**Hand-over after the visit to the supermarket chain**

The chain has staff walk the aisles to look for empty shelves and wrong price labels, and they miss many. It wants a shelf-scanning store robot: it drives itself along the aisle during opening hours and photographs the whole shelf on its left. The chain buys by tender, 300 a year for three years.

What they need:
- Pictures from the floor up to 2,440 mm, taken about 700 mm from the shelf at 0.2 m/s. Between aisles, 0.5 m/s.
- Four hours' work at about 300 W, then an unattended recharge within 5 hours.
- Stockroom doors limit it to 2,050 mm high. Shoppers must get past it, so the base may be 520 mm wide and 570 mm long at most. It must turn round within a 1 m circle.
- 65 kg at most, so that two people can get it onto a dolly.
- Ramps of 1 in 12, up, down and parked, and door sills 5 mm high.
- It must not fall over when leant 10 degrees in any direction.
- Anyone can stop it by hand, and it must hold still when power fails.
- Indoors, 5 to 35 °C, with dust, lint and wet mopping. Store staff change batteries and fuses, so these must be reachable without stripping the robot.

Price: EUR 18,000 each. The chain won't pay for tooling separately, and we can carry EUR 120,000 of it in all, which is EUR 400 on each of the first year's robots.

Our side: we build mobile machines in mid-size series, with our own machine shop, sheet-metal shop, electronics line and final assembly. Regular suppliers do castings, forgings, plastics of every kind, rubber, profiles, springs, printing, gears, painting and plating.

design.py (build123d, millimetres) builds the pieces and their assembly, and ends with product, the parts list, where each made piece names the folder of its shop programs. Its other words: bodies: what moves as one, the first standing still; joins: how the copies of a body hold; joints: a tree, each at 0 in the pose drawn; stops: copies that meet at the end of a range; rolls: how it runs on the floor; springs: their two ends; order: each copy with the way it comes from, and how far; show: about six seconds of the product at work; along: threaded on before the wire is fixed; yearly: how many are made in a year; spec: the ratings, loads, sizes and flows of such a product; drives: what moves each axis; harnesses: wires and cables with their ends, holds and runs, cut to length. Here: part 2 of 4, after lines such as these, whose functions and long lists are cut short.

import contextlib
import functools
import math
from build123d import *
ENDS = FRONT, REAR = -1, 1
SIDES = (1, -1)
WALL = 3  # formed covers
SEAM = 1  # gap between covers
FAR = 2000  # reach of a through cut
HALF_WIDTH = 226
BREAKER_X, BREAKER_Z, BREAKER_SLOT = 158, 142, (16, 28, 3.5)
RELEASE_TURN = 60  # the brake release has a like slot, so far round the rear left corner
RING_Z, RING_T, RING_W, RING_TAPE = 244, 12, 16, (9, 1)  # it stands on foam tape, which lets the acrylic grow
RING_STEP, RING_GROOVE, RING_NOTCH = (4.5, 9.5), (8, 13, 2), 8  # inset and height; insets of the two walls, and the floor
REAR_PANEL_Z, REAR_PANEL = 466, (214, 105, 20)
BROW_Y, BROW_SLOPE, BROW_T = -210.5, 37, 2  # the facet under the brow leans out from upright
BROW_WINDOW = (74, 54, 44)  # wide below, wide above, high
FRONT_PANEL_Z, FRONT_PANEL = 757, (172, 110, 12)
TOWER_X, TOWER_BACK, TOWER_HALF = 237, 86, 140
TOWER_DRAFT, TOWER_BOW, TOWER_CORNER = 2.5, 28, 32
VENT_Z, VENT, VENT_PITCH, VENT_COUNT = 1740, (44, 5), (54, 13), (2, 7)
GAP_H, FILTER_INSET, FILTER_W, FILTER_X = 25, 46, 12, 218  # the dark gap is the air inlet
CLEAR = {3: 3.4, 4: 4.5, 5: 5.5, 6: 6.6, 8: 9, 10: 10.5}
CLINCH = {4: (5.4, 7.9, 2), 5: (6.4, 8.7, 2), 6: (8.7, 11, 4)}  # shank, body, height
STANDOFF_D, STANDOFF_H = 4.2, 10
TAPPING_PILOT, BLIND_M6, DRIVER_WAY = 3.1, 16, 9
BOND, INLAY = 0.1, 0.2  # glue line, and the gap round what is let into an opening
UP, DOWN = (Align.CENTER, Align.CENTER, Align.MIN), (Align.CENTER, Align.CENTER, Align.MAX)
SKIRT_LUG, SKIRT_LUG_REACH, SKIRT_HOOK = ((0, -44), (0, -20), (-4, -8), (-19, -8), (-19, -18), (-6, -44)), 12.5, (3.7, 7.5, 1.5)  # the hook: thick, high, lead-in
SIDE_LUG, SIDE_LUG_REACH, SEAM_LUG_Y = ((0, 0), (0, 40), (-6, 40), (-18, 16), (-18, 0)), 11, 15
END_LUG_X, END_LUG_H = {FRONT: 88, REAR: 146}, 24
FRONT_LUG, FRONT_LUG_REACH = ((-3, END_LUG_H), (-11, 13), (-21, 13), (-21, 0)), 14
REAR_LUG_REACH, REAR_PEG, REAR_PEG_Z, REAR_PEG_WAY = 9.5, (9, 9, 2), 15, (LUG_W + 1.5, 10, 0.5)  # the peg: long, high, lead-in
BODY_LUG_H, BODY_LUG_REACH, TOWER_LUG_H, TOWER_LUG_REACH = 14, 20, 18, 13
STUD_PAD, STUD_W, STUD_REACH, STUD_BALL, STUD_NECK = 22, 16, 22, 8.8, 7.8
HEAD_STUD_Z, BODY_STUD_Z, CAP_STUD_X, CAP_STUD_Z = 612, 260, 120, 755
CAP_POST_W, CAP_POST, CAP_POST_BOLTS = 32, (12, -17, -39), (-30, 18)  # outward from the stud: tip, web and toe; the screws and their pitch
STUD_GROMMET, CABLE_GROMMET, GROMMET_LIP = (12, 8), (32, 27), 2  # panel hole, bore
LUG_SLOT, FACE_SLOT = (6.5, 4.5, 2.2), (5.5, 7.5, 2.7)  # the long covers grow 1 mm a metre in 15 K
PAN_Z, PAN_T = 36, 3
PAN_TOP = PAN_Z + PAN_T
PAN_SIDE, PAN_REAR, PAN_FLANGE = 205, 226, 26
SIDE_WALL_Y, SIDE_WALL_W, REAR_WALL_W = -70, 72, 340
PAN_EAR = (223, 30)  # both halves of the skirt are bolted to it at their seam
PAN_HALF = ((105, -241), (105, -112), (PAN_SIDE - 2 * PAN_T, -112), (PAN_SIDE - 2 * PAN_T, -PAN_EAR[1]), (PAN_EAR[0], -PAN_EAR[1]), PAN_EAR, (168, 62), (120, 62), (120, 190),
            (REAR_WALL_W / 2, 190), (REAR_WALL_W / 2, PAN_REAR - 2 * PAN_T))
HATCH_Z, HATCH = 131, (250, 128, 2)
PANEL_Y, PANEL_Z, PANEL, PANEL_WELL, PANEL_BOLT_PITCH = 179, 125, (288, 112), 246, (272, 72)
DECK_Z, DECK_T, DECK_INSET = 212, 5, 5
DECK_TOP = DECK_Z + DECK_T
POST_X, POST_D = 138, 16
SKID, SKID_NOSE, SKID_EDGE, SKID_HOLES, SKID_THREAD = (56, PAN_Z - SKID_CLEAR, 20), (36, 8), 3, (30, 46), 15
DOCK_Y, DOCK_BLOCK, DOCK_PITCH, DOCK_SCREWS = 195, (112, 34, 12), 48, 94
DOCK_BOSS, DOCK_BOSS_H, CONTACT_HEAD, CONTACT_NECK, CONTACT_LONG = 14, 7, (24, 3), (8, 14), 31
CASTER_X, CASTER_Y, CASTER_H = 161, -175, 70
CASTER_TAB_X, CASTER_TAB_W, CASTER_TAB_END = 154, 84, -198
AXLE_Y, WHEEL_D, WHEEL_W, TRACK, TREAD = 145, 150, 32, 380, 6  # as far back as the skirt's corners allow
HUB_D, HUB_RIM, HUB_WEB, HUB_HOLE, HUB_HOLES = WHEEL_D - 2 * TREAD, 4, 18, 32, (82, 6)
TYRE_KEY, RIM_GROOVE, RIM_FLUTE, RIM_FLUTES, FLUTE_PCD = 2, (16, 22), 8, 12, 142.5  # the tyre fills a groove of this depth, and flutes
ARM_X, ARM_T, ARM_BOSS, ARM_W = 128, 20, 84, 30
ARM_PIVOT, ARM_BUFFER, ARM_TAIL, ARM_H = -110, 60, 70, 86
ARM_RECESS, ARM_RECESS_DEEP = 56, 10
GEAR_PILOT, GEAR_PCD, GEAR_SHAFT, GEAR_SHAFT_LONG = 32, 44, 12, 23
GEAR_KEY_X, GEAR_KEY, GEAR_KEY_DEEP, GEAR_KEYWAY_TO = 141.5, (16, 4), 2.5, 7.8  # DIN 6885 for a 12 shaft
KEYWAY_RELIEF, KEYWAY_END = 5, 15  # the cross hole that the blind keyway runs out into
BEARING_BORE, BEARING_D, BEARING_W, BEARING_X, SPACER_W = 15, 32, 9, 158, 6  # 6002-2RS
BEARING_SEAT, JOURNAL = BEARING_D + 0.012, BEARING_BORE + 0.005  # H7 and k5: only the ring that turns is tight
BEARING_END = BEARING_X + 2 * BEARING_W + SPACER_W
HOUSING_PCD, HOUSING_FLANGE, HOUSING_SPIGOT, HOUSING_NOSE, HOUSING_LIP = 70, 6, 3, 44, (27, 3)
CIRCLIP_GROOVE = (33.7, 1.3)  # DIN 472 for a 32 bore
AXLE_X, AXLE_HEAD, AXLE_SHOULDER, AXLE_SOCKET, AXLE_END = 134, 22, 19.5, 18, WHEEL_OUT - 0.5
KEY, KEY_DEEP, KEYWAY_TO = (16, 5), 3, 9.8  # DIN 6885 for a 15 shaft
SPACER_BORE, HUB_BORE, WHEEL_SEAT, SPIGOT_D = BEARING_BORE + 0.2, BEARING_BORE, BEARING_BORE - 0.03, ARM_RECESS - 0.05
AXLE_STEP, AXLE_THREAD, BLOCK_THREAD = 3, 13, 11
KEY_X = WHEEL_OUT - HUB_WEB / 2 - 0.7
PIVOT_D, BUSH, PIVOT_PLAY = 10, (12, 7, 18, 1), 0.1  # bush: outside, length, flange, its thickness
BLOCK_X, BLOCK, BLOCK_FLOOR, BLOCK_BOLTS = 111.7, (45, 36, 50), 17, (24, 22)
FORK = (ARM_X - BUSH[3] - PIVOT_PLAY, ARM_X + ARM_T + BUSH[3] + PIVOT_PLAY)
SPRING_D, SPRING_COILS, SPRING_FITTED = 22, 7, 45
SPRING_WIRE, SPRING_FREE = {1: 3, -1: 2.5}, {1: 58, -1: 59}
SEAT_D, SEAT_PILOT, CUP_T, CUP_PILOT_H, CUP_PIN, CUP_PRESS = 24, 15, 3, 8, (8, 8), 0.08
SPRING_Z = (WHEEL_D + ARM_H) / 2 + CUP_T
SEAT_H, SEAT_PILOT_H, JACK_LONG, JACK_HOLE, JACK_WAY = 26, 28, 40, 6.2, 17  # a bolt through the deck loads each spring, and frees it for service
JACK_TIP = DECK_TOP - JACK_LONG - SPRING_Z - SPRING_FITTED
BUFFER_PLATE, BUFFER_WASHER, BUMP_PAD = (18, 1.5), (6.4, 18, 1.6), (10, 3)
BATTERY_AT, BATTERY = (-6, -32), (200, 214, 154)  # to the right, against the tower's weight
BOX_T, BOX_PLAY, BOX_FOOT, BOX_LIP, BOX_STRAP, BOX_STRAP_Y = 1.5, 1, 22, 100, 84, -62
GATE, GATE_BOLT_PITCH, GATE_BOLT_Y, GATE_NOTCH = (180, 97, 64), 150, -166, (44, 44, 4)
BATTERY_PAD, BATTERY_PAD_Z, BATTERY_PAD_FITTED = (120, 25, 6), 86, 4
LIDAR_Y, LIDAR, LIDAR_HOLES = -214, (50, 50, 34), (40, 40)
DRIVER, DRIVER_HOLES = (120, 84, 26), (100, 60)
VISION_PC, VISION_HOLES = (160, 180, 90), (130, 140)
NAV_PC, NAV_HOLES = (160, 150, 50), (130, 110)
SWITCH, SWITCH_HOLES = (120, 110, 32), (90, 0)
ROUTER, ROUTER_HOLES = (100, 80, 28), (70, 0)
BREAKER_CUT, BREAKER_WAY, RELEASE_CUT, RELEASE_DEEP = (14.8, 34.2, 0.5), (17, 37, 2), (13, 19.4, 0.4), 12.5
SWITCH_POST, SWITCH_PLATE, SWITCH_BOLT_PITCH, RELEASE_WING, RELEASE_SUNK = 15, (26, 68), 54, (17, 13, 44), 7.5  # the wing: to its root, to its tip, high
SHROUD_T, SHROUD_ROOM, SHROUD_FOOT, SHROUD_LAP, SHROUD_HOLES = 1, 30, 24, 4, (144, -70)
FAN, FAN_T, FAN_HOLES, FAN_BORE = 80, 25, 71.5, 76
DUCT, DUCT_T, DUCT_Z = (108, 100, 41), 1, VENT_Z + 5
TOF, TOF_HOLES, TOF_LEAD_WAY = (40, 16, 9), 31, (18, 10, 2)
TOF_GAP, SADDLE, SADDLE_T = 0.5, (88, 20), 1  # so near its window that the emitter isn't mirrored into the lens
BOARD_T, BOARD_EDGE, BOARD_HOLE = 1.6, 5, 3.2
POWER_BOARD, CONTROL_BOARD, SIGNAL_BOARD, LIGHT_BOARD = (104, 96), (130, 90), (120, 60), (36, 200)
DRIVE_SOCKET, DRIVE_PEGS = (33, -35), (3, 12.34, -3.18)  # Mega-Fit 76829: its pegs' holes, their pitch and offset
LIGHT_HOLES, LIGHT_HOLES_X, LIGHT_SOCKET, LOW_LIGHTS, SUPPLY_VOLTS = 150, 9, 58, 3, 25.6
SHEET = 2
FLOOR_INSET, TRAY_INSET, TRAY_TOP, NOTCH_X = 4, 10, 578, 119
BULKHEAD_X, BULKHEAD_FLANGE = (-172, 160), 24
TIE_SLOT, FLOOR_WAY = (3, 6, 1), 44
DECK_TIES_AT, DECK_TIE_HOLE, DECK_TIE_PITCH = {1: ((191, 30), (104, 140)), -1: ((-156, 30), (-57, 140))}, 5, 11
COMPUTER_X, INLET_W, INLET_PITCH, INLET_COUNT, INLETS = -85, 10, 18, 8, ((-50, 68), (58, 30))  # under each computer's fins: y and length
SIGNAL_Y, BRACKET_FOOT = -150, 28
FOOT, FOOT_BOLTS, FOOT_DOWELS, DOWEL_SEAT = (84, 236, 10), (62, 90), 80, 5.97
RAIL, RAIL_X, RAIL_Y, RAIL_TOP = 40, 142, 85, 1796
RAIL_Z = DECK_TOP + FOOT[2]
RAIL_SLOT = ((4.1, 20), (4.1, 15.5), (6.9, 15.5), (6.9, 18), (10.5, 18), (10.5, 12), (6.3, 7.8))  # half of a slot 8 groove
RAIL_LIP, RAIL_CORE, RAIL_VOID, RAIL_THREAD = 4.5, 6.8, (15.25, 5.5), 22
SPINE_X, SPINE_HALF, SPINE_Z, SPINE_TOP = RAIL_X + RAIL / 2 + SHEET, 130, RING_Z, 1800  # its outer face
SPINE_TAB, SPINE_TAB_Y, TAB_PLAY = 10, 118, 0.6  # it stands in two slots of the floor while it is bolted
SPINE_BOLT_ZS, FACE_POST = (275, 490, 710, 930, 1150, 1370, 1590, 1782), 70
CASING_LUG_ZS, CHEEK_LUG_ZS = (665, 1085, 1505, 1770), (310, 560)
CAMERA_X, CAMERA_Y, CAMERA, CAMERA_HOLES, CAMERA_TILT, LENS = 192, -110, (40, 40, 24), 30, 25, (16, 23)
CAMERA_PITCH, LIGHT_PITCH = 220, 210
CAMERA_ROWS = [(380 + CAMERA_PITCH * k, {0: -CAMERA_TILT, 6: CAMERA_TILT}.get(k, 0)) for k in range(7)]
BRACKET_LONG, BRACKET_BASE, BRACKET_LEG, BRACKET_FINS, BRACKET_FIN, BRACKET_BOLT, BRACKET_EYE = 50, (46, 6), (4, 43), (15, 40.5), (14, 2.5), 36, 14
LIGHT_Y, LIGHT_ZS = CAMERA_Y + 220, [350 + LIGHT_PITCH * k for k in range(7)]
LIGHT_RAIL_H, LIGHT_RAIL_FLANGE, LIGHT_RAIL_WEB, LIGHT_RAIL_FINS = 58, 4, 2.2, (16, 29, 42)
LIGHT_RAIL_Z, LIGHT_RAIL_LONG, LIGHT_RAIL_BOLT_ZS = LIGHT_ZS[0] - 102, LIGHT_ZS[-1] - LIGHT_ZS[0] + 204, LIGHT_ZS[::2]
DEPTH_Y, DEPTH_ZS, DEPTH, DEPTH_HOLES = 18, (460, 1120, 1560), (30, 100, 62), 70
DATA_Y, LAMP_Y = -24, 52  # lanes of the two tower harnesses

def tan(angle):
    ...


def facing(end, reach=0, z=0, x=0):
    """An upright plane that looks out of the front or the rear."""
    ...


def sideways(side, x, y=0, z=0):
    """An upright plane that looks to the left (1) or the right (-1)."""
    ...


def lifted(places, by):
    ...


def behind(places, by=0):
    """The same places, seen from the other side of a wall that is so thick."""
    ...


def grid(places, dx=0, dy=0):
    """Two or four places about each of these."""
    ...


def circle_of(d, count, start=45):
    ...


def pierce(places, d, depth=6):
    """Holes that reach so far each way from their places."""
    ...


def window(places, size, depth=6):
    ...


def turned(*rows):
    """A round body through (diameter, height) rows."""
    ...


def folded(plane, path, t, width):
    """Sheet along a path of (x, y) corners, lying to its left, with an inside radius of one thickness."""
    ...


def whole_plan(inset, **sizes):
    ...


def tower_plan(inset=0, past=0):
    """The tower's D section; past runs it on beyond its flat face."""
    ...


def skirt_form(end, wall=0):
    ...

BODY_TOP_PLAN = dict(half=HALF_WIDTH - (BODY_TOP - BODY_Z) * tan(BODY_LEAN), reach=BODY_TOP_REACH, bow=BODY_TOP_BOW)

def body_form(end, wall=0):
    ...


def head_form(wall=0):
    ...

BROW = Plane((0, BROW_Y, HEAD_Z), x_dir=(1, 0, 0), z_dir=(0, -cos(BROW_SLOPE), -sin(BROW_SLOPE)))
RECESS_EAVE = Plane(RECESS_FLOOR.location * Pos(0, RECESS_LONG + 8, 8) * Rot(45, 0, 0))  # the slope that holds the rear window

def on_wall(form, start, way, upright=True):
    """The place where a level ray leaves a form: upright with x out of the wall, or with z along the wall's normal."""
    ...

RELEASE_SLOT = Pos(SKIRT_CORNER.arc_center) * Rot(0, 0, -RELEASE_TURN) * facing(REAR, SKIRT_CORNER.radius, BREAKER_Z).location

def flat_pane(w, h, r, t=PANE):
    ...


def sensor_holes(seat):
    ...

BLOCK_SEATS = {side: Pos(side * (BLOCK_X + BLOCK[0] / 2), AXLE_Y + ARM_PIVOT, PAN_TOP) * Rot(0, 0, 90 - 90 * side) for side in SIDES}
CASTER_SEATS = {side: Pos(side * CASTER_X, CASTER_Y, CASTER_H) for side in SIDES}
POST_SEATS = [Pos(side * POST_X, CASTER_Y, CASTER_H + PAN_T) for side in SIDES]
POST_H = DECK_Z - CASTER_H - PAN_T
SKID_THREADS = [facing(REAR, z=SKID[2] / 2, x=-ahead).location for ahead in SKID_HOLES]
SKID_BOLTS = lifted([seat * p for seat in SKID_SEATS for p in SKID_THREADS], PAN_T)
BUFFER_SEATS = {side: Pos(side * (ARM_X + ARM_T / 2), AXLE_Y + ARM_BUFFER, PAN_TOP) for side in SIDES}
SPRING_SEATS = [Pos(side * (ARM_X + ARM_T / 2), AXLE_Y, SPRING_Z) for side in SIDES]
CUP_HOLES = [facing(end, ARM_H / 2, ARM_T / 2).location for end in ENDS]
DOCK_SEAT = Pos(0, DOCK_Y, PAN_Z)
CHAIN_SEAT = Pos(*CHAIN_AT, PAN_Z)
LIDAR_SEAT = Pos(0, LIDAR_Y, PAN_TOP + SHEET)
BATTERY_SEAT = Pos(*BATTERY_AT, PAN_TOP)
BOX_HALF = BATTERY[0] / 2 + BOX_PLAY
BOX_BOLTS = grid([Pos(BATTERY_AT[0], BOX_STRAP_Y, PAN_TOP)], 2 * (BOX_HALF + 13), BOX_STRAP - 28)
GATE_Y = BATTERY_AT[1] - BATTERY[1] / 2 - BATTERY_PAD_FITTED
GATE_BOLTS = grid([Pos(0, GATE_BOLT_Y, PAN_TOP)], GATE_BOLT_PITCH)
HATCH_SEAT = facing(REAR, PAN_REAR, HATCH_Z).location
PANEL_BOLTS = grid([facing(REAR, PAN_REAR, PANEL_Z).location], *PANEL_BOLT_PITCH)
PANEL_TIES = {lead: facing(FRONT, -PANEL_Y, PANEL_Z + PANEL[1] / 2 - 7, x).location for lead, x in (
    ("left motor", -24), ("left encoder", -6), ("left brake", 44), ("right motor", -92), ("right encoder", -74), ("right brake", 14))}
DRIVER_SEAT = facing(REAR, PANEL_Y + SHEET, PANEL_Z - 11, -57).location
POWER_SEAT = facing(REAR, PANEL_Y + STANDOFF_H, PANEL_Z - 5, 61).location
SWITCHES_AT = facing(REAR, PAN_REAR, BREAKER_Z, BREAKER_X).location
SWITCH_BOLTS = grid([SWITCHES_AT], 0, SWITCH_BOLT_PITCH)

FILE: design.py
BREAKER_SEAT, RELEASE_SEAT = SWITCHES_AT * Pos(0, 0, SWITCH_POST + SHEET), RELEASE_SLOT * Pos(0, 0, -RELEASE_SUNK)
DECK_BOLTS = [*grid([Pos(0, SIDE_WALL_Y, DECK_Z)], 2 * (PAN_SIDE - 17), SIDE_WALL_W - 30), *(Pos(x, PAN_REAR - 17, DECK_Z) for x in (-150, -50, 50, 150))]
JACK_BOLTS = lifted(SPRING_SEATS, DECK_TOP - SPRING_Z)
DECK_WAYS = [Pos(0, -160, DECK_TOP), Pos(70, 160, DECK_TOP)]
DECK_TIES = {side: [Pos(*at, DECK_Z) * Rot(180, 0, 0) for at in DECK_TIES_AT[side]] for side in SIDES}
SWITCH_TIES = {lead: Pos(*at, DECK_Z) * Rot(180, 0, 90) for lead, at in (("breaker", (128, 176)), ("release", (108, 178)))}
PAN_TIE = Pos(72, DOCK_Y, PAN_TOP) * Rot(0, 0, 90)
WALL_TIES = {side: sideways(-side, side * (PAN_SIDE - PAN_T), SIDE_WALL_Y, 150).location * Rot(0, 0, 90) for side in SIDES}

FOOT_SEAT = Pos(RAIL_X - 4, 0, DECK_TOP)
FOOT_BOLT_PLACES = [p * Pos(0, y) for p in grid([Pos()], FOOT_BOLTS[0]) for y in (-FOOT_BOLTS[1] / 2, 0, FOOT_BOLTS[1] / 2)]
RAIL_SEATS = [Pos(RAIL_X, end * RAIL_Y, RAIL_Z) for end in ENDS]
BULKHEAD_Y = RAIL_Y + RAIL / 2  # inner face
FLOOR_BOLTS = [Pos(x, end * (BULKHEAD_Y + 15), DECK_TOP) for end in ENDS for x in (-150, 28)]
TRAY_BOLTS = [Pos(x, end * (BULKHEAD_Y - 13), TRAY_TOP - SHEET) for end in ENDS for x in (-140, 70)]
BULKHEAD_BOLTS = [facing(end, BULKHEAD_Y, z, RAIL_X).location for end in ENDS for z in (272, 400, 530)]
VISION_SEAT = facing(REAR, -BULKHEAD_Y, 345, COMPUTER_X).location
NAV_SEAT = facing(FRONT, -BULKHEAD_Y, 330, COMPUTER_X).location
SHROUD_Z = VISION_SEAT.position.Z + VISION_PC[1] / 2 + SHROUD_ROOM
SHROUD_BOLTS = grid([facing(FRONT, BULKHEAD_Y + SHEET, SHROUD_Z + 15, COMPUTER_X).location], VISION_HOLES[0])
LID_HOLES = grid([Pos(0, SHROUD_HOLES[1], VISION_PC[2])], SHROUD_HOLES[0])
SWITCH_SEAT = facing(FRONT, -BULKHEAD_Y, 480, -105).location
CONTROL_SEAT = facing(REAR, BULKHEAD_Y + STANDOFF_H, 330, -72).location
SIGNAL_SEATS = [facing(FRONT, STANDOFF_H - SIGNAL_Y, FRONT_PANEL_Z).location, facing(REAR, BULKHEAD_Y + STANDOFF_H, REAR_PANEL_Z).location]
FAN_SEATS = [Pos(COMPUTER_X, VISION_PC[2] / 2 - BULKHEAD_Y, SHROUD_Z + SHROUD_T) * Rot(0, 0, 180), sideways(-1, SPINE_X - SHEET, z=VENT_Z + 8).location]
ROUTER_SEAT = Pos(-85, 20, TRAY_TOP)
BULKHEAD_WAYS = {FRONT: ((70, 480), (70, 90, 15)), REAR: ((87, 335), (50, 130, 15))}  # middle and size
HAND_WAY = (facing(FRONT, BULKHEAD_Y, 326, 63).location, (102, 124, 15))  # in the front one, beside the camera sockets
BULKHEAD_TIES = {FRONT: [(0, 330), (0, 420)], REAR: [(-85, 415), (-85, 545)]}
TRAY_WAYS = [(Pos(55, 30, TRAY_TOP), (64, 90, 15)), (Pos(-85, 122, TRAY_TOP), (36, 26, 10))]
TRAY_TIES = [Pos(55, -50, TRAY_TOP), Pos(-20, -70, TRAY_TOP), Pos(55, 115, TRAY_TOP), Pos(-20, 55, TRAY_TOP)]
FLOOR_TIES = [Pos(x, y, RING_Z) * Rot(0, 0, 90) for x, y in ((105, DATA_Y), (105, LAMP_Y), (-70, 175), (18, 168))]
WINDOW_TIES = [facing(REAR, BULKHEAD_Y + SHEET, z, 46).location * Rot(0, 0, 90) for z in (296, 322, 380)]

SENSOR_SEATS = {FRONT: BROW.location * Pos(0, 2 + BROW_WINDOW[2] / 2, BROW_T - TOF_GAP - TOF[2]), REAR: RECESS_EAVE.location * Pos(0, 0, -WALL - TOF_GAP - TOF[2])}
SIGNAL_BOLTS = grid([Pos(0, SIGNAL_Y + 16, TRAY_TOP)], 84)


def on_spine(y, z):
    return sideways(1, SPINE_X, y, z).location


SPINE_BOLTS = [on_spine(end * RAIL_Y, z) for end in ENDS for z in SPINE_BOLT_ZS]
BRACKET_SEATS = [on_spine(CAMERA_Y + CAMERA[0] / 2, z) for z, _ in CAMERA_ROWS]
BRACKET_BOLTS = grid([Pos(BRACKET_BOLT, 0)], 0, CAMERA_HOLES)
CAMERA_PLACES = [sideways(1, CAMERA_X, CAMERA_Y, z).location * Rot(-tilt, 0, 0) for z, tilt in CAMERA_ROWS]
CAMERA_SIDE = Pos(CAMERA[0] / 2, 0, 0) * Rot(0, 90, 0)
DEPTH_SEATS = [on_spine(DEPTH_Y, z) for z in DEPTH_ZS]
DEPTH_WINDOWS = lifted(DEPTH_SEATS, FACE_POST)
LIGHT_SEATS = lifted([on_spine(LIGHT_Y, z) for z in LIGHT_ZS], LIGHT_RAIL_H)
LIGHT_BOARD_HOLES = grid([Pos(LIGHT_HOLES_X, 0)], 0, LIGHT_HOLES)
LIGHT_BOLTS = [seat * p for seat in LIGHT_SEATS for p in LIGHT_BOARD_HOLES]
LIGHT_RAIL_BOLTS = [on_spine(LIGHT_Y + 3, z) for z in LIGHT_RAIL_BOLT_ZS]
DATA_TIE_ZS = [CAMERA_ROWS[0][0] - 65 + CAMERA_PITCH / 2 * k for k in range(13)]
LAMP_TIE_ZS = [LIGHT_ZS[0] - 10 + LIGHT_PITCH / 2 * k for k in range(13)]
SPINE_WAYS = [(on_spine(8, SPINE_Z), (104, 120, 12)), (on_spine(0, 1676), (60, 40, 12)), *((on_spine(16, z), (40, 130, 15)) for z in (650, 860, 1300))]


def tower_lug_place(end, z):
    x = SPINE_X - SHEET
    return Plane((x, end * (TOWER_HALF - WALL - BOND - (TOWER_X - x) * tan(TOWER_DRAFT)), z), x_dir=(0, end, 0), z_dir=(-1, 0, 0)).location


def inward(places, reach, rise=0):
    return [p * Pos(-reach, 0, rise) for p in places]


CASING_LUGS = [tower_lug_place(end, z) for end in ENDS for z in CASING_LUG_ZS]
CHEEK_LUGS = {end: [tower_lug_place(end, z) for z in CHEEK_LUG_ZS] for end in ENDS}
SIDE_LUGS = {end: [on_wall(skirt_form(end, WALL), (0, end * SEAM_LUG_Y, PAN_TOP), (side, 0, 0)) for side in SIDES] for end in ENDS}
END_LUGS = {end: [on_wall(skirt_form(end, WALL), (side * END_LUG_X[end], end, PAN_TOP), (0, end, 0)) for side in SIDES] for end in ENDS}
SKIRT_LUGS = {end: lifted(SIDE_LUGS[end], DECK_Z - PAN_TOP) for end in ENDS}
SKIRT_BOLTS = {end: behind(inward(SIDE_LUGS[end], SIDE_LUG_REACH)) for end in ENDS}
SKIRT_BOLTS[FRONT] += behind(inward(END_LUGS[FRONT], FRONT_LUG_REACH))
PEG_SLOTS = [facing(REAR, PAN_REAR, PAN_TOP + REAR_PEG_Z, p.position.X).location for p in inward(END_LUGS[REAR], REAR_LUG_REACH + REAR_PEG[0] / 2)]
SKIRT_STUDS = inward(SKIRT_LUGS[FRONT] + SKIRT_LUGS[REAR], SKIRT_LUG_REACH, DECK_T)
RING_SEAT = Pos(0, 0, RING_Z + RING_TAPE[1])
STRIP_SEAT = RING_SEAT * Pos(0, 0, RING_GROOVE[2])


def body_fittings(end, z):
    x = {FRONT: 146, REAR: 95}[end]
    return [on_wall(body_form(end, WALL), (*start, z), way) for start, way in (((x, end), (0, end, 0)), ((-x, end), (0, end, 0)), ((0, end * 30), (-1, 0, 0)))]


BODY_LUGS = {end: body_fittings(end, TRAY_TOP) for end in ENDS}
BODY_STUDS = {end: body_fittings(end, BODY_STUD_Z) for end in ENDS}
HEAD_STUDS = {
    FRONT: [on_wall(head_form(WALL), (0, y, HEAD_STUD_Z), (side, 0, 0)) for side, y in ((1, -157), (-1, -157), (-1, 124))],
    REAR: [on_wall(head_form(WALL), (side * 131, 0, HEAD_STUD_Z), (0, 1, 0)) for side in SIDES],
}
FLOOR_GROMMETS = inward(BODY_STUDS[FRONT] + BODY_STUDS[REAR], STUD_REACH, RING_Z - BODY_STUD_Z)
TRAY_GROMMETS = inward(HEAD_STUDS[FRONT] + HEAD_STUDS[REAR], STUD_REACH, TRAY_TOP - HEAD_STUD_Z)
CAP_STUDS = [on_wall(head_form(WALL), (side * CAP_STUD_X, 0, CAP_STUD_Z), (0, 1, 0)) for side in SIDES]
CAP_POSTS = [Pos(p.position.X, p.position.Y, TRAY_TOP) * Rot(0, 0, 90 - 90 * side) for side, p in zip(SIDES, inward(CAP_STUDS, STUD_REACH))]
CAP_POST_H = CAP_STUD_Z - HEAD_STUD_Z
CAP_POST_HOLES = grid([Pos(CAP_POST_BOLTS[0], 0)], 0, CAP_POST_BOLTS[1])
HEAD_BOLTS = [*(post * p for post in CAP_POSTS for p in CAP_POST_HOLES), *SIGNAL_BOLTS]
TRAY_NUTS = [*HEAD_BOLTS, *inward(BODY_LUGS[FRONT] + BODY_LUGS[REAR], BODY_LUG_REACH)]


def board_holes(seat, size):
    return grid([seat], size[0] - 2 * BOARD_EDGE, size[1] - 2 * BOARD_EDGE)


def tie_slots(places, apart=7):
    window(grid(places, apart), TIE_SLOT)


# ---------------------------------------------------------------- Chassis


def make_chassis_pan():
    tab_y = PAN_HALF[1][1]
    with BuildPart() as pan:
        with BuildSketch(Plane.XY.offset(PAN_Z)) as floor:
            Polygon(*PAN_HALF, *[(-x, y) for x, y in PAN_HALF[::-1]], align=None)
            fillet([v for v in floor.vertices() if min(abs(v.Y - y) for y in (tab_y, -PAN_EAR[1], PAN_HALF[-1][1])) > 1 or abs(v.X) > PAN_SIDE], 5)
        extrude(amount=PAN_T)

        def wall(plane, reach, width):
            folded(plane, ((reach - 12, PAN_Z), (reach, PAN_Z), (reach, DECK_Z), (reach - PAN_FLANGE, DECK_Z)), PAN_T, width)

        wall(Plane.YZ, PAN_REAR, REAR_WALL_W)
        for side in SIDES:
            wall(Plane((0, SIDE_WALL_Y, 0), x_dir=(side, 0, 0), z_dir=(0, -side, 0)), PAN_SIDE, SIDE_WALL_W)
            step = tab_y - 2 * PAN_T
            folded(Plane.YZ.offset(side * CASTER_TAB_X), ((CASTER_TAB_END, CASTER_H), (step, CASTER_H), (step, PAN_Z), (tab_y + 6, PAN_Z)), PAN_T, CASTER_TAB_W)
        pierce(CASTER_SEATS.values(), CLEAR[10])
        pierce([*POST_SEATS, *SKID_BOLTS, *BUFFER_SEATS.values()], CLEAR[6])
        pierce([*grid(BLOCK_SEATS.values(), *BLOCK_BOLTS), *SKIRT_BOLTS[FRONT], *SKIRT_BOLTS[REAR]], CLEAR[5])
        pierce([*DECK_BOLTS, *BOX_BOLTS, *GATE_BOLTS, *PANEL_BOLTS, *SWITCH_BOLTS], CLINCH[5][0])
        pierce([CHAIN_SEAT], 5)
        pierce(grid([DOCK_SEAT], DOCK_PITCH), DOCK_BOSS + 0.6)
        pierce(grid([DOCK_SEAT], DOCK_SCREWS), CLEAR[4])
        pierce(grid([LIDAR_SEAT], *LIDAR_HOLES), CLEAR[6])  # the heads of the lidar's screws locate the gate
        window([HATCH_SEAT], HATCH)
        window(PEG_SLOTS, REAR_PEG_WAY)
        window([SWITCHES_AT], BREAKER_WAY)
        tie_slots([PAN_TIE, *WALL_TIES.values()])
    return pan.part


def make_switch_plate():
    """Follows the skirt round its corner, and brings both rockers out into their slots."""
    root, tip = (RELEASE_SEAT * Pos(x, 0) for x in (RELEASE_WING[0], -RELEASE_WING[1]))
    y = BREAKER_SEAT.position.Y
    knee = root.position.X - (y - root.position.Y) / tan(RELEASE_TURN / 2)
    with BuildPart() as plate:
        folded(Plane.XY.offset(BREAKER_Z), (*((p.position.X, p.position.Y) for p in (tip, root)), (knee, y), (BREAKER_X, y)), SHEET, RELEASE_WING[2])
        with BuildSketch(Plane(BREAKER_SEAT)):
            RectangleRounded(*SWITCH_PLATE, 4)
        extrude(amount=-SHEET)
        pierce(lifted(SWITCH_BOLTS, SWITCH_POST), CLEAR[5])
        window([BREAKER_SEAT], BREAKER_CUT)
        window([RELEASE_SEAT], RELEASE_CUT)
    return plate.part


def make_electrics_panel():
    """A well in the hatch. Fuses, plugs and the board's screws face the rear, so they are worked with the panel in place; the leads pass over its top edge."""
    half = ((PANEL_WELL / 2, PANEL_Y), (PANEL_WELL / 2, PAN_REAR), (PANEL[0] / 2, PAN_REAR))
    with BuildPart() as panel:
        folded(Plane.XY.offset(PANEL_Z), (*((-x, y) for x, y in half[::-1]), *half), SHEET, PANEL[1])
        pierce(PANEL_BOLTS, CLEAR[6])
        tie_slots(PANEL_TIES.values())
        pierce(grid([DRIVER_SEAT], *DRIVER_HOLES), CLEAR[4])
        pierce(lifted(board_holes(POWER_SEAT, POWER_BOARD), -STANDOFF_H), STANDOFF_D)
    return panel.part


def make_deck():
    with BuildPart() as deck:
        with BuildSketch(Plane.XY.offset(DECK_Z)):
            add(whole_plan(DECK_INSET))
        extrude(amount=DECK_T)
        pierce(DECK_BOLTS, CLEAR[5])
        pierce(lifted(POST_SEATS, POST_H), CLEAR[6])
        pierce(SKIRT_STUDS, 5)
        pierce(FLOOR_BOLTS, CLINCH[5][0])
        pierce([*(FOOT_SEAT * p for p in FOOT_BOLT_PLACES), *JACK_BOLTS], CLINCH[6][0])
        pierce(grid([FOOT_SEAT], 0, FOOT_DOWELS), 6.2)
        pierce(lifted(RAIL_SEATS, -FOOT[2]), 16)
        pierce(DECK_WAYS, CABLE_GROMMET[0])
        pierce(grid([*DECK_TIES[1], *DECK_TIES[-1], *SWITCH_TIES.values()], DECK_TIE_PITCH), DECK_TIE_HOLE)
    return deck.part


def make_deck_post():
    with BuildPart() as post:
        Cylinder(POST_D / 2, POST_H, align=UP)
        chamfer(post.edges(), 0.5)
        pierce([Pos(), Pos(0, 0, POST_H)], 6, BLIND_M6)
    return post.part


def skid_outline():
    long, high, _ = SKID
    with BuildSketch(mode=Mode.PRIVATE) as outline:
        Polygon((0, 0), (-long, 0), (-long, SKID_NOSE[1] - high), (SKID_NOSE[0] - long, -high), (0, -high), align=None)
        fillet([v for v in outline.vertices() if v.Y < 0], SKID_EDGE)
    return outline.sketch


def make_skid():
    with BuildPart() as skid:
        extrude(skid_outline(), amount=SKID[2], dir=(0, 0, 1))
        pierce(SKID_THREADS, 6, SKID_THREAD)
    return skid.part


def make_battery_box():
    """A tunnel with a rear wall: the battery slides in from the front."""
    top, y = BATTERY[2] + BOX_PLAY, BATTERY[1] / 2
    with BuildPart() as box:
        path = ((-BOX_HALF - BOX_FOOT, 0), (-BOX_HALF, 0), (-BOX_HALF, top), (BOX_HALF, top), (BOX_HALF, 0), (BOX_HALF + BOX_FOOT, 0))
        folded(Plane.XZ.offset(BATTERY_AT[1] - BOX_STRAP_Y), path, BOX_T, BOX_STRAP)
        folded(Plane.YZ, ((-y, top), (y, top), (y, top - BOX_LIP)), BOX_T, BATTERY[0] - 20)
        pierce([BATTERY_SEAT.inverse() * p for p in BOX_BOLTS], CLEAR[6])
    return box.part


def make_battery_gate():
    """Presses the battery against the box's rear wall, and carries the lidar."""
    wide, long, high = GATE
    with BuildPart() as gate:
        folded(Plane.YZ, ((GATE_Y - long, PAN_TOP), (GATE_Y, PAN_TOP), (GATE_Y, PAN_TOP + high)), SHEET, wide)
        pierce(GATE_BOLTS, CLEAR[5])
        window(grid([Pos(0, GATE_Y - long, PAN_TOP)], wide), GATE_NOTCH)  # round the skirt's lugs
        pierce(grid([LIDAR_SEAT], *LIDAR_HOLES), CLEAR[3])
    return gate.part


def make_battery_pad():
    return flat_pane(*BATTERY_PAD[:2], 5, BATTERY_PAD[2])


def make_dock_block():
    with BuildPart() as block:
        Box(*DOCK_BLOCK, align=DOWN)
        chamfer(block.edges().filter_by(Axis.X).group_by(Axis.Z)[0], 4)
        with Locations(*grid([Pos()], DOCK_PITCH)):
            Cylinder(DOCK_BOSS / 2, DOCK_BOSS_H, align=UP)
        pierce(grid([Pos()], DOCK_PITCH), CLEAR[5], DOCK_BLOCK[2])
        pierce(grid([Pos(0, 0, -DOCK_BLOCK[2])], DOCK_PITCH), CONTACT_NECK[0] + 1, CONTACT_NECK[1] + 1)
        pierce(grid([Pos()], DOCK_SCREWS), TAPPING_PILOT, DOCK_BLOCK[2])
    return block.part


def make_dock_contact():
    d, h = CONTACT_HEAD
    with BuildPart() as contact:
        turned((0, -h), (d - 3, -h), (d, -h / 2), (d, 0), (CONTACT_NECK[0], 0), CONTACT_NECK, (5, CONTACT_NECK[1]), (5, CONTACT_LONG - 0.6), (3.8, CONTACT_LONG), (0, CONTACT_LONG))
    return contact.part


# ---------------------------------------------------------------- Drive units


def arm_outline():
    with BuildSketch(mode=Mode.PRIVATE) as outline:
        with Locations((ARM_PIVOT, 0)):
            Circle(ARM_W / 2)
            Rectangle(ARM_TAIL - ARM_PIVOT, ARM_W, align=(Align.MIN, Align.CENTER))
        RectangleRounded(ARM_BOSS, ARM_H, (ARM_BOSS - SEAT_D) / 2)  # the spring stands on its flat, over the axle
        fillet([v for v in outline.vertices() if abs(v.X) < ARM_BOSS / 2 and abs(abs(v.Y) - ARM_W / 2) < 0.01], 10)
        fillet(outline.vertices().group_by(Axis.X)[-1], 4)
    return outline.sketch


def make_drive_arm():
    """The same on both sides: the right one lies upside down."""
    with BuildPart() as arm:
        extrude(arm_outline(), amount=ARM_T, dir=(0, 0, 1))
        pierce([Pos()], GEAR_PILOT, ARM_T)
        pierce([Pos(0, 0, ARM_T)], ARM_RECESS, ARM_RECESS_DEEP)
        pierce([Pos(ARM_PIVOT, 0)], BUSH[0], ARM_T)
        chamfer([e for e in arm.edges() if e.is_closed and abs(e.arc_center.Z - ARM_T / 2) > 1], 0.5)
        pierce(circle_of(GEAR_PCD, 4), CLEAR[5], ARM_T)
        pierce(circle_of(HOUSING_PCD, 4), 5, ARM_T)
        pierce(CUP_HOLES, CUP_PIN[0], CUP_PIN[1] + 1)
    return arm.part


def make_bearing_housing():
    foot, seat = -HOUSING_SPIGOT, BEARING_END - ARM_X - ARM_T
    tip, groove = seat + HOUSING_LIP[1], BEARING_X - ARM_X - ARM_T
    with BuildPart() as housing:
        turned((BEARING_D + 1, foot), (SPIGOT_D - 1, foot), (SPIGOT_D, foot + 0.5), (SPIGOT_D, 0), (ARM_BOSS, 0), (ARM_BOSS, HOUSING_FLANGE), (HOUSING_NOSE, HOUSING_FLANGE),
               (HOUSING_NOSE, tip - 1), (HOUSING_NOSE - 2, tip), (HOUSING_LIP[0], tip), (HOUSING_LIP[0], seat), (BEARING_SEAT, seat), (BEARING_SEAT, foot + 0.5))
        with Locations((0, 0, groove)):
            Cylinder(CIRCLIP_GROOVE[0] / 2, CIRCLIP_GROOVE[1], align=DOWN, mode=Mode.SUBTRACT)
        pierce(circle_of(HOUSING_PCD, 4), CLEAR[5], HOUSING_FLANGE)
    return housing.part


def make_axle():
    shoulder, seat, end = BEARING_X - AXLE_X, BEARING_END - AXLE_X, AXLE_END - AXLE_X
    with BuildPart() as axle:
        turned((GEAR_SHAFT + 1, 0), (AXLE_HEAD - 1, 0), (AXLE_HEAD, 0.5), (AXLE_HEAD, shoulder - AXLE_STEP), (AXLE_SHOULDER, shoulder - AXLE_STEP), (AXLE_SHOULDER, shoulder), (JOURNAL, shoulder),
               (JOURNAL, seat), (WHEEL_SEAT, seat + 1), (WHEEL_SEAT, end - 0.5), (BEARING_BORE - 1, end), (0, end), (0, AXLE_SOCKET), (GEAR_SHAFT, AXLE_SOCKET), (GEAR_SHAFT, 0.5))
        pierce([Pos(0, 0, end)], 5, AXLE_THREAD)
        pierce([sideways(1, AXLE_HEAD / 2, z=KEYWAY_END).location], KEYWAY_RELIEF, AXLE_HEAD / 2)
        Box(GEAR_KEYWAY_TO, GEAR_KEY[1], KEYWAY_END, align=(Align.MIN, Align.CENTER, Align.MIN), mode=Mode.SUBTRACT)  # its roof keeps the gearbox's key in
        with BuildSketch(sideways(1, BEARING_BORE / 2 - KEY_DEEP, z=KEY_X - AXLE_X)):
            SlotOverall(*KEY, rotation=90)
        extrude(amount=KEY[1], mode=Mode.SUBTRACT)
    return axle.part


def make_axle_spacer():
    with BuildPart() as spacer:
        Cylinder(AXLE_SHOULDER / 2, SPACER_W, align=UP)
        pierce([Pos()], SPACER_BORE, SPACER_W)
    return spacer.part


def rim_keys():
    """A groove that holds the tyre sideways, and flutes that drive it."""
    low, high = RIM_GROOVE
    root = HUB_D - 2 * TYRE_KEY
    with BuildPart(mode=Mode.PRIVATE) as keys:
        turned((root, low), (HUB_D + 2, low), (HUB_D + 2, high), (root, high))
        with Locations((0, 0, high)), PolarLocations(FLUTE_PCD / 2, RIM_FLUTES):
            Cylinder(RIM_FLUTE / 2, WHEEL_W - high, align=UP)
        Cylinder(HUB_D / 2 + 1, WHEEL_W, align=UP, mode=Mode.INTERSECT)
    return keys.part


def make_wheel_hub():
    web = WHEEL_W - HUB_WEB
    with BuildPart() as hub:
        turned((HUB_D - 2 * HUB_RIM, 0), (HUB_D, 0), (HUB_D, WHEEL_W), (HUB_BORE, WHEEL_W), (HUB_BORE, web + 0.5), (HUB_BORE + 1, web), (HUB_D - 2 * HUB_RIM, web))
        add(rim_keys(), mode=Mode.SUBTRACT)
        pierce(circle_of(*HUB_HOLES, 30), HUB_HOLE, WHEEL_W)
        Box(KEYWAY_TO, KEY[1], WHEEL_W, align=(Align.MIN, Align.CENTER, Align.MIN), mode=Mode.SUBTRACT)
    return hub.part


TYRE_ROWS = ((WHEEL_D - 5, 0), (WHEEL_D - 1, 2.5), (WHEEL_D, WHEEL_W / 2), (WHEEL_D - 1, WHEEL_W - 2.5), (WHEEL_D - 5, WHEEL_W))


def make_tyre():
    with BuildPart() as tyre:
        turned((HUB_D, 0), *TYRE_ROWS, (HUB_D, WHEEL_W))
        add(rim_keys())
    return tyre.part


def make_pivot_block():
    middle, z = BLOCK_X + BLOCK[0] / 2, WHEEL_D / 2 - PAN_TOP
    with BuildPart() as block:
        Box(*BLOCK, align=UP)
        with Locations((sum(FORK) / 2 - middle, 0, BLOCK_FLOOR)):
            Box(FORK[1] - FORK[0], BLOCK[1], BLOCK[2], align=UP, mode=Mode.SUBTRACT)
        chamfer(block.edges().filter_by(Axis.Y).group_by(Axis.Z)[-1].sort_by(Axis.X)[1:3], 1)
        pierce([Pos(BLOCK[0] / 2, 0, z) * Rot(0, 90, 0)], PIVOT_D, 10)
        pierce([Pos(-BLOCK[0] / 2, 0, z) * Rot(0, 90, 0)], 8, 18)
        pierce(grid([Pos()], *BLOCK_BOLTS), 5, BLOCK_THREAD)
    return block.part


def coil_spring(side):
    with BuildPart() as spring:
        Cylinder(SPRING_D / 2, SPRING_FITTED, align=UP)
        pierce([Pos()], SPRING_D - 2 * SPRING_WIRE[side], SPRING_FITTED)
    return spring.part


def make_left_spring():
    return coil_spring(1)


def make_right_spring():
    return coil_spring(-1)


def make_spring_cup():
    pin, low = CUP_PIN[0] + CUP_PRESS, -CUP_T - CUP_PIN[1]  # pressed into the arm, where the spring keeps it
    with BuildPart() as cup:
        turned((0, low), (pin - 2, low), (pin, low + 1), (pin, -CUP_T), (SEAT_D, -CUP_T), (SEAT_D, 0), (SEAT_PILOT, 0), (SEAT_PILOT, CUP_PILOT_H - 1), (SEAT_PILOT - 2, CUP_PILOT_H), (0, CUP_PILOT_H))
    return cup.part

def make_spring_seat():
    with BuildPart() as seat:
        turned((0, -SEAT_PILOT_H), (SEAT_PILOT - 2, -SEAT_PILOT_H), (SEAT_PILOT, 1 - SEAT_PILOT_H), (SEAT_PILOT, 0), (SEAT_D, 0), (SEAT_D, SEAT_H - 0.5), (SEAT_D - 1, SEAT_H), (0, SEAT_H))
        pierce([Pos(0, 0, SEAT_H)], JACK_HOLE, SEAT_H - JACK_TIP)
        chamfer(seat.edges().group_by(Axis.Z)[-1].sort_by(SortBy.RADIUS)[0], 0.5)
    return seat.part


# ---------------------------------------------------------------- Body frame


def make_body_floor():
    with BuildPart() as floor:
        with BuildSketch(Plane.XY.offset(RING_Z - SHEET)):
            add(whole_plan(FLOOR_INSET))
            RectangleRounded(TOWER_X - SEAM, 2 * (TOWER_HALF - SEAM), 2, align=(Align.MIN, Align.CENTER))  # closes the tower from below
            with Locations(*grid([Pos(RAIL_X, 0)], 0, 2 * RAIL_Y)):
                RectangleRounded(RAIL + 1.5, RAIL + 1.5, 3, mode=Mode.SUBTRACT)
            with Locations(*grid([Pos(SPINE_X - SHEET / 2, 0)], 0, 2 * SPINE_TAB_Y)):
                Rectangle(SHEET + TAB_PLAY, SPINE_TAB + TAB_PLAY, mode=Mode.SUBTRACT)
            for y, long in INLETS:
                with Locations((COMPUTER_X, y)), GridLocations(INLET_PITCH, 0, INLET_COUNT, 1):
                    SlotOverall(long, INLET_W, rotation=90, mode=Mode.SUBTRACT)  # air from the filter band
        extrude(amount=SHEET)
        pierce(lifted(FLOOR_BOLTS, GAP_H), CLEAR[5])
        pierce(lifted(DECK_WAYS, GAP_H), FLOOR_WAY)
        pierce(lifted(JACK_BOLTS, GAP_H), JACK_WAY)
        tie_slots(FLOOR_TIES)
        pierce(FLOOR_GROMMETS, STUD_GROMMET[0])
    return floor.part


def bulkhead(end):
    low, high = BULKHEAD_X
    top = TRAY_TOP - SHEET
    (x, z), size = BULKHEAD_WAYS[end]
    with BuildPart() as plate:
        path = ((BULKHEAD_Y + BULKHEAD_FLANGE, RING_Z), (BULKHEAD_Y, RING_Z), (BULKHEAD_Y, top - SHEET), (BULKHEAD_Y + SHEET - BULKHEAD_FLANGE, top - SHEET))
        folded(sideways(end, (low + high) / 2), path[::-1], SHEET, high - low)
        with Locations((NOTCH_X, 0, top - 4 * SHEET)):
            Box(HALF_WIDTH, FAR, RAIL, align=(Align.MIN, Align.CENTER, Align.MIN), mode=Mode.SUBTRACT)
        window([facing(end, BULKHEAD_Y, z, x).location], size)
        tie_slots([facing(end, BULKHEAD_Y, z, x).location for x, z in BULKHEAD_TIES[end]])
        pierce([*BULKHEAD_BOLTS, *lifted(FLOOR_BOLTS, GAP_H)], CLEAR[5])
        pierce(TRAY_BOLTS, CLINCH[5][0])
        if end == FRONT:
            pierce([*grid([VISION_SEAT], *VISION_HOLES), *SHROUD_BOLTS], CLEAR[4])
            window(HAND_WAY[:1], HAND_WAY[1])
        else:
            tie_slots(WINDOW_TIES)
            pierce([*grid([NAV_SEAT], *NAV_HOLES), *grid([SWITCH_SEAT], *SWITCH_HOLES)], CLEAR[4])
            pierce(lifted([*board_holes(CONTROL_SEAT, CONTROL_BOARD), *board_holes(SIGNAL_SEATS[1], SIGNAL_BOARD)], -STANDOFF_H), STANDOFF_D)
    return plate.part


def make_front_bulkhead():
    return bulkhead(FRONT)


def make_rear_bulkhead():
    return bulkhead(REAR)


def make_fan_shroud():
    """Covers the vision computer's fins and carries the fan that draws fresh air up through them."""
    w, h, deep = VISION_PC
    top, relief = SHROUD_Z - SHROUD_ROOM, 6 * SHROUD_T
    with BuildPart() as shroud:
        path = ((-BULKHEAD_Y, SHROUD_Z + SHROUD_FOOT), (-BULKHEAD_Y, SHROUD_Z), (deep - BULKHEAD_Y, SHROUD_Z), (deep - BULKHEAD_Y, top - h - 2 * SHROUD_LAP))
        folded(Plane.YZ.offset(COMPUTER_X), path, SHROUD_T, w + SEAM - relief)
        left, right = (COMPUTER_X + side * (w + SEAM) / 2 for side in SIDES)
        folded(Plane.XZ.offset(BULKHEAD_Y - deep / 2), ((right, top - SHROUD_LAP), (right, SHROUD_Z), (left, SHROUD_Z), (left, top - SHROUD_LAP)), SHROUD_T, deep - relief)
        pierce(FAN_SEATS[:1], FAN_BORE)
        pierce([*grid(FAN_SEATS[:1], FAN_HOLES, FAN_HOLES), *(VISION_SEAT * p for p in LID_HOLES)], CLEAR[4])
        pierce(SHROUD_BOLTS, CLINCH[4][0])
    return shroud.part


def make_head_tray():
    with BuildPart() as tray:
        with BuildSketch(Plane.XY.offset(TRAY_TOP - SHEET)):
            add(whole_plan(TRAY_INSET, **BODY_TOP_PLAN))
            with Locations((NOTCH_X, 0)):
                RectangleRounded(HALF_WIDTH, 2 * TOWER_HALF, 4, align=(Align.MIN, Align.CENTER), mode=Mode.SUBTRACT)
        extrude(amount=SHEET)
        for place, size in TRAY_WAYS:
            window([place], size)
        tie_slots(TRAY_TIES)
        pierce(TRAY_BOLTS, CLEAR[5])
        pierce(TRAY_NUTS, CLINCH[4][0])
        pierce(grid([ROUTER_SEAT], *ROUTER_HOLES), CLEAR[4])
        pierce(TRAY_GROMMETS, STUD_GROMMET[0])
    return tray.part


def make_signal_bracket():
    with BuildPart() as bracket:
        top = FRONT_PANEL_Z + SIGNAL_BOARD[1] / 2 + 3
        folded(Plane.YZ, ((SIGNAL_Y - SHEET, top), (SIGNAL_Y - SHEET, TRAY_TOP), (SIGNAL_Y + BRACKET_FOOT, TRAY_TOP)), SHEET, SIGNAL_BOARD[0] + 6)
        window([facing(FRONT, -SIGNAL_Y, 655).location], (86, 110, 12))
        pierce(SIGNAL_BOLTS, CLEAR[4])
        pierce(lifted(board_holes(SIGNAL_SEATS[0], SIGNAL_BOARD), -STANDOFF_H), STANDOFF_D)
    return bracket.part


def make_cap_post():
    """Holds a grommet for one of the rear cap's upper studs."""
    tip, web, toe = CAP_POST
    with BuildPart() as post:
        folded(Plane.XZ, ((tip, CAP_POST_H), (web, CAP_POST_H), (web, SHEET), (toe, SHEET)), SHEET, CAP_POST_W)
        pierce([Pos(0, 0, CAP_POST_H)], STUD_GROMMET[0])
        pierce(CAP_POST_HOLES, CLEAR[4])
    return post.part


def sensor_bracket(deep):
    """A saddle whose feet are bonded inside the cover, on both sides of the window."""
    foot, leg = SADDLE[0] / 2, TOF[0] / 2 + 2 * SADDLE_T
    with BuildPart() as bracket:
        folded(Plane.XZ, ((foot, deep), (leg, deep), (leg, 0), (-leg, 0), (-leg, deep), (-foot, deep)), SADDLE_T, SADDLE[1])
        sensor_holes(Pos())
    return bracket.part


def make_front_sensor_bracket():
    return sensor_bracket(TOF[2] + TOF_GAP - BROW_T)


def make_rear_sensor_bracket():
    return sensor_bracket(TOF[2] + TOF_GAP)


# ---------------------------------------------------------------- Tower frame


def make_tower_foot():
    with BuildPart() as foot:
        with BuildSketch():
            RectangleRounded(*FOOT[:2], 10)
        extrude(amount=FOOT[2])
        pierce(FOOT_BOLT_PLACES, CLEAR[6], FOOT[2])
        pierce(grid([Pos()], 0, FOOT_DOWELS), DOWEL_SEAT, FOOT[2])
        pierce([FOOT_SEAT.inverse() * p for p in RAIL_SEATS], CLEAR[8], FOOT[2])
    return foot.part


def rail_section():
    with BuildSketch(mode=Mode.PRIVATE) as section:
        RectangleRounded(RAIL, RAIL, 3)
        with PolarLocations(0, 4):
            Polygon(*RAIL_SLOT[::-1], *[(-x, y) for x, y in RAIL_SLOT], align=None, mode=Mode.SUBTRACT)
        with GridLocations(2 * RAIL_VOID[0], 2 * RAIL_VOID[0], 2, 2):
            RectangleRounded(RAIL_VOID[1], RAIL_VOID[1], 1, mode=Mode.SUBTRACT)
        Circle(RAIL_CORE / 2, mode=Mode.SUBTRACT)
    return section.sketch


def make_tower_rail():
    with BuildPart() as rail:
        extrude(rail_section(), amount=RAIL_TOP - RAIL_Z)
        pierce([Pos()], 8, RAIL_THREAD)
    return rail.part


def make_spine():
    with BuildPart() as spine:
        with BuildSketch(sideways(1, SPINE_X - SHEET, z=SPINE_Z)):
            RectangleRounded(2 * SPINE_HALF, SPINE_TOP - SPINE_Z, 5, align=(Align.CENTER, Align.MIN))
            with GridLocations(2 * SPINE_TAB_Y, 0, 2, 1):
                Rectangle(SPINE_TAB, 2 * SHEET)
        extrude(amount=SHEET)
        for place, size in SPINE_WAYS:
            window([place], size)
        tie_slots([*(on_spine(DATA_Y, z) for z in DATA_TIE_ZS), *(on_spine(LAMP_Y, z) for z in LAMP_TIE_ZS)])
        pierce(SPINE_BOLTS, CLEAR[5])
        pierce([*(seat * p for seat in BRACKET_SEATS for p in BRACKET_BOLTS), *grid(DEPTH_SEATS, 0, DEPTH_HOLES), *LIGHT_RAIL_BOLTS, *grid(FAN_SEATS[1:], FAN_HOLES, FAN_HOLES)], CLEAR[4])
        window([p * Rot(0, 0, 90) for p in inward([*CASING_LUGS, *CHEEK_LUGS[FRONT], *CHEEK_LUGS[REAR]], TOWER_LUG_REACH)], LUG_SLOT)
        pierce(FAN_SEATS[1:], FAN_BORE)
    return spine.part


DUCT_X = SPINE_X - SHEET - FAN_T


def make_fan_duct():
    """A tray on the tower fan whose rim follows the casing round the vents."""
    w, h, deep = DUCT
    with BuildPart() as duct:
        folded(Plane.XZ, ((TOWER_BACK, DUCT_Z - h / 2), (DUCT_X, DUCT_Z - h / 2), (DUCT_X, DUCT_Z + h / 2), (TOWER_BACK, DUCT_Z + h / 2)), DUCT_T, w - 6 * DUCT_T)
        extrude(tower_plan(WALL + SEAM), amount=FAR, dir=(0, 0, 1), mode=Mode.INTERSECT)
        folded(Plane.XY.offset(DUCT_Z), ((DUCT_X - deep, -w / 2), (DUCT_X, -w / 2), (DUCT_X, w / 2), (DUCT_X - deep, w / 2)), DUCT_T, h - 6 * DUCT_T)
        pierce(lifted(FAN_SEATS[1:], FAN_T), FAN_BORE)
        pierce(lifted(grid(FAN_SEATS[1:], FAN_HOLES, FAN_HOLES), FAN_T), CLEAR[4])
    return duct.part


def bracket_section():
    with BuildSketch(mode=Mode.PRIVATE) as section:
        Rectangle(*BRACKET_BASE, align=Align.MIN)
        Rectangle(*BRACKET_LEG, align=Align.MIN)
        with Locations(*[(BRACKET_LEG[0], z) for z in BRACKET_FINS]):
            Rectangle(*BRACKET_FIN, align=Align.MIN)
        fillet(section.vertices(), 0.6)
    return section.sketch


BRACKET_PIVOT = Pos(0, 0, CAMERA_X - SPINE_X) * Rot(0, 90, 0)
BRACKET_TILT_HOLES = grid([BRACKET_PIVOT * Rot(0, 0, tilt) for tilt in (-CAMERA_TILT, 0, CAMERA_TILT)], 0, CAMERA_HOLES)


def make_camera_bracket():
    """A finned angle with holes for the camera level, tilted up and tilted down."""
    with BuildPart() as bracket:
        with BuildSketch(Plane.XZ):
            add(bracket_section())
        extrude(amount=BRACKET_LONG / 2, both=True)
        pierce(BRACKET_BOLTS, 4, BRACKET_BASE[1])
        pierce(BRACKET_TILT_HOLES, CLEAR[3], BRACKET_LEG[0])
        pierce([BRACKET_PIVOT], BRACKET_EYE, BRACKET_LEG[0])
    return bracket.part


LIGHT_RAIL_SEAT = Pos(SPINE_X, LIGHT_Y, LIGHT_RAIL_Z)
LIGHT_RAIL_WAYS = [LIGHT_RAIL_SEAT.inverse() * p for p in behind(inward([tower_lug_place(REAR, z) for z in (*CHEEK_LUG_ZS, *CASING_LUG_ZS[:-1])], TOWER_LUG_REACH), SHEET + LIGHT_RAIL_H)]  # to reach the lugs' screws


def light_rail_section():
    half = LIGHT_BOARD[0] / 2
    with BuildSketch(mode=Mode.PRIVATE) as section:
        with Locations((0, half)):
            Rectangle(LIGHT_RAIL_H, LIGHT_RAIL_WEB, align=(Align.MIN, Align.MAX))
            Rectangle(LIGHT_RAIL_FLANGE, half + 4, align=(Align.MIN, Align.MAX))
        with Locations((LIGHT_RAIL_H, half)):
            Rectangle(LIGHT_RAIL_FLANGE, 2 * half, align=Align.MAX)
        with Locations(*[(x, half) for x in LIGHT_RAIL_FINS]):
            Rectangle(1.6, half, align=(Align.CENTER, Align.MAX))
        fillet(section.vertices(), 0.5)
    return section.sketch


def make_light_rail():
    with BuildPart() as rail:
        extrude(light_rail_section(), amount=LIGHT_RAIL_LONG, dir=(0, 0, 1))
        pierce([LIGHT_RAIL_SEAT.inverse() * p for p in LIGHT_RAIL_BOLTS], 4, LIGHT_RAIL_FLANGE + 1)
        pierce(LIGHT_RAIL_WAYS, DRIVER_WAY, LIGHT_RAIL_H)
        pierce([LIGHT_RAIL_SEAT.inverse() * p for p in LIGHT_BOLTS], 3, LIGHT_RAIL_FLANGE + 1)
    return rail.part


# ---------------------------------------------------------------- Boards


def bare_board(size, holes=None):
    with BuildPart() as board:
        Box(*size, BOARD_T, align=UP)
        pierce(holes or board_holes(Pos(), size), BOARD_HOLE)
    return board.part


def make_power_board():
    d, pitch, y = DRIVE_PEGS
    blank = bare_board(POWER_BOARD)
    with BuildPart() as board:
        add(blank)
        pierce(grid([Pos(*DRIVE_SOCKET) * Pos(0, y)], pitch), d)
    return board.part


def make_control_board():
    return bare_board(CONTROL_BOARD)


def make_signal_board():
    return bare_board(SIGNAL_BOARD)


def make_light_board():
    return bare_board(LIGHT_BOARD, LIGHT_BOARD_HOLES)


# ---------------------------------------------------------------- Standard parts

HEADS = {"ISO7380": {3: (5.7, 1.65, 2), 4: (7.6, 2.2, 2.5), 5: (9.5, 2.75, 3), 6: (10.5, 3.3, 4)}, "ISO4762": {4: (7, 4, 3), 5: (8.5, 5, 4), 6: (10, 6, 5), 8: (13, 8, 6)}, "TAPPING": {3.9: (7.4, 3.2, 2.5)}}  # across, high, key
NUTS = {4: (7, 3.2), 5: (8, 4.7), 6: (10, 5.2), 10: (16, 8.4), 22: (27, 4)}  # across flats, high
LOCK_NUT_H, BOLT_HEAD_H = {4: 5, 5: 6.2, 6: 7, 10: 11.4}, {5: 3.5, 6: 4}


def make_screw(standard, d, length):
    across, high, key = HEADS[standard][d]
    crown = ((across, high),) if standard == "ISO4762" else ((across, high * 0.3), (across * 0.55, high))
    with BuildPart() as screw:
        turned((0, -length), (d * 0.8, -length), (d, d * 0.1 - length), (d, 0), (across, 0), *crown, (0, high))
        with BuildSketch(Plane.XY.offset(high)):
            RegularPolygon(key / 2, 6, major_radius=False)
        extrude(amount=-0.6 * high, mode=Mode.SUBTRACT)
    return screw.part


def make_hex_bolt(d, length):
    with BuildPart() as bolt:
        turned((0, -length), (d * 0.8, -length), (d, d * 0.1 - length), (d, 0), (0, 0))
        with BuildSketch():
            RegularPolygon(NUTS[d][0] / 2, 6, major_radius=False)
        extrude(amount=BOLT_HEAD_H[d])
    return bolt.part


def make_nut(d, locking=False):
    with BuildPart() as nut:
        with BuildSketch():
            RegularPolygon(NUTS[d][0] / 2, 6, major_radius=False)
            Circle(d / 2, mode=Mode.SUBTRACT)
        extrude(amount=NUTS[d][1])
        if locking:
            turned((d, NUTS[d][1]), (0.94 * NUTS[d][0], NUTS[d][1]), (0.8 * NUTS[d][0], LOCK_NUT_H[d]), (d, LOCK_NUT_H[d]))
    return nut.part


def round_part(*rows):
    with BuildPart() as part:
        turned(*rows)
    return part.part


def make_ring(bore, outside, high):
    return round_part((bore, 0), (outside, 0), (outside, high), (bore, high))


def make_circlip():
    with BuildPart() as clip:
        with BuildSketch():
            Circle(CIRCLIP_GROOVE[0] / 2)
            Circle(14, mode=Mode.SUBTRACT)
            Rectangle(12, BEARING_D, align=(Align.CENTER, Align.MIN), mode=Mode.SUBTRACT)
        extrude(amount=1.2)
    return clip.part


def make_clinch_nut(d):
    shank, body, high = CLINCH[d]
    return round_part((d, -0.9), (shank, -0.9), (shank, 0), (body, 0), (body, high), (d, high))


def make_grommet(hole, bore, panel):
    lip = hole + 2 * GROMMET_LIP
    with BuildPart() as grommet:
        turned((bore, -panel - GROMMET_LIP), (lip, -panel - GROMMET_LIP), (lip, -panel), (hole, -panel), (hole, 0), (lip, 0), (lip, GROMMET_LIP), (bore, GROMMET_LIP))
        for d, radius in ((lip, 0.8), (bore, 0.4)):
            fillet([e for e in grommet.edges().filter_by(GeomType.CIRCLE) if abs(e.radius - d / 2) < 0.01], radius)
    return grommet.part


def make_cable_grommet():
    hole, bore = CABLE_GROMMET
    return round_part((bore, -DECK_T - 4), (hole - 1, -DECK_T - 4), (hole + 0.7, -DECK_T - 0.1), (hole - 0.1, -DECK_T - 0.1), (hole - 0.1, 0), (hole + 4, 0), (hole + 3, GROMMET_LIP), (bore + 2, GROMMET_LIP), (bore, 0))


def make_pivot_bush():
    outside, long, flange, thick = BUSH
    return round_part((PIVOT_D + 0.04, thick - long), (outside, thick - long), (outside, 0), (flange, 0), (flange, thick), (PIVOT_D + 0.04, thick))


def make_pivot_screw():
    with BuildPart() as screw:
        turned((0, -13), (8, -13), (8, 0), (PIVOT_D - 0.03, 0), (PIVOT_D - 0.03, 30), (16, 30), (16, 37), (0, 37))
        with BuildSketch(Plane.XY.offset(37)):
            RegularPolygon(2.5, 6, major_radius=False)
        extrude(amount=-4, mode=Mode.SUBTRACT)
    return screw.part


def make_key(long, square):
    with BuildPart() as key:
        with BuildSketch():
            SlotOverall(long, square, rotation=90)
        extrude(amount=square)
    return key.part


def make_buffer_stud(long):
    d, t = BUFFER_PLATE
    return round_part((0, -t), (d, -t), (d, 0), (6, 0), (6, long - 0.6), (4.8, long), (0, long))


def make_buffer(foot, tip, high):
    with BuildPart() as buffer:
        Cone(tip / 2, foot / 2, high, align=DOWN)
        fillet(buffer.edges().group_by(Axis.Z)[0], 1.2)
        pierce([Pos()], *BUFFER_PLATE)
    return buffer.part
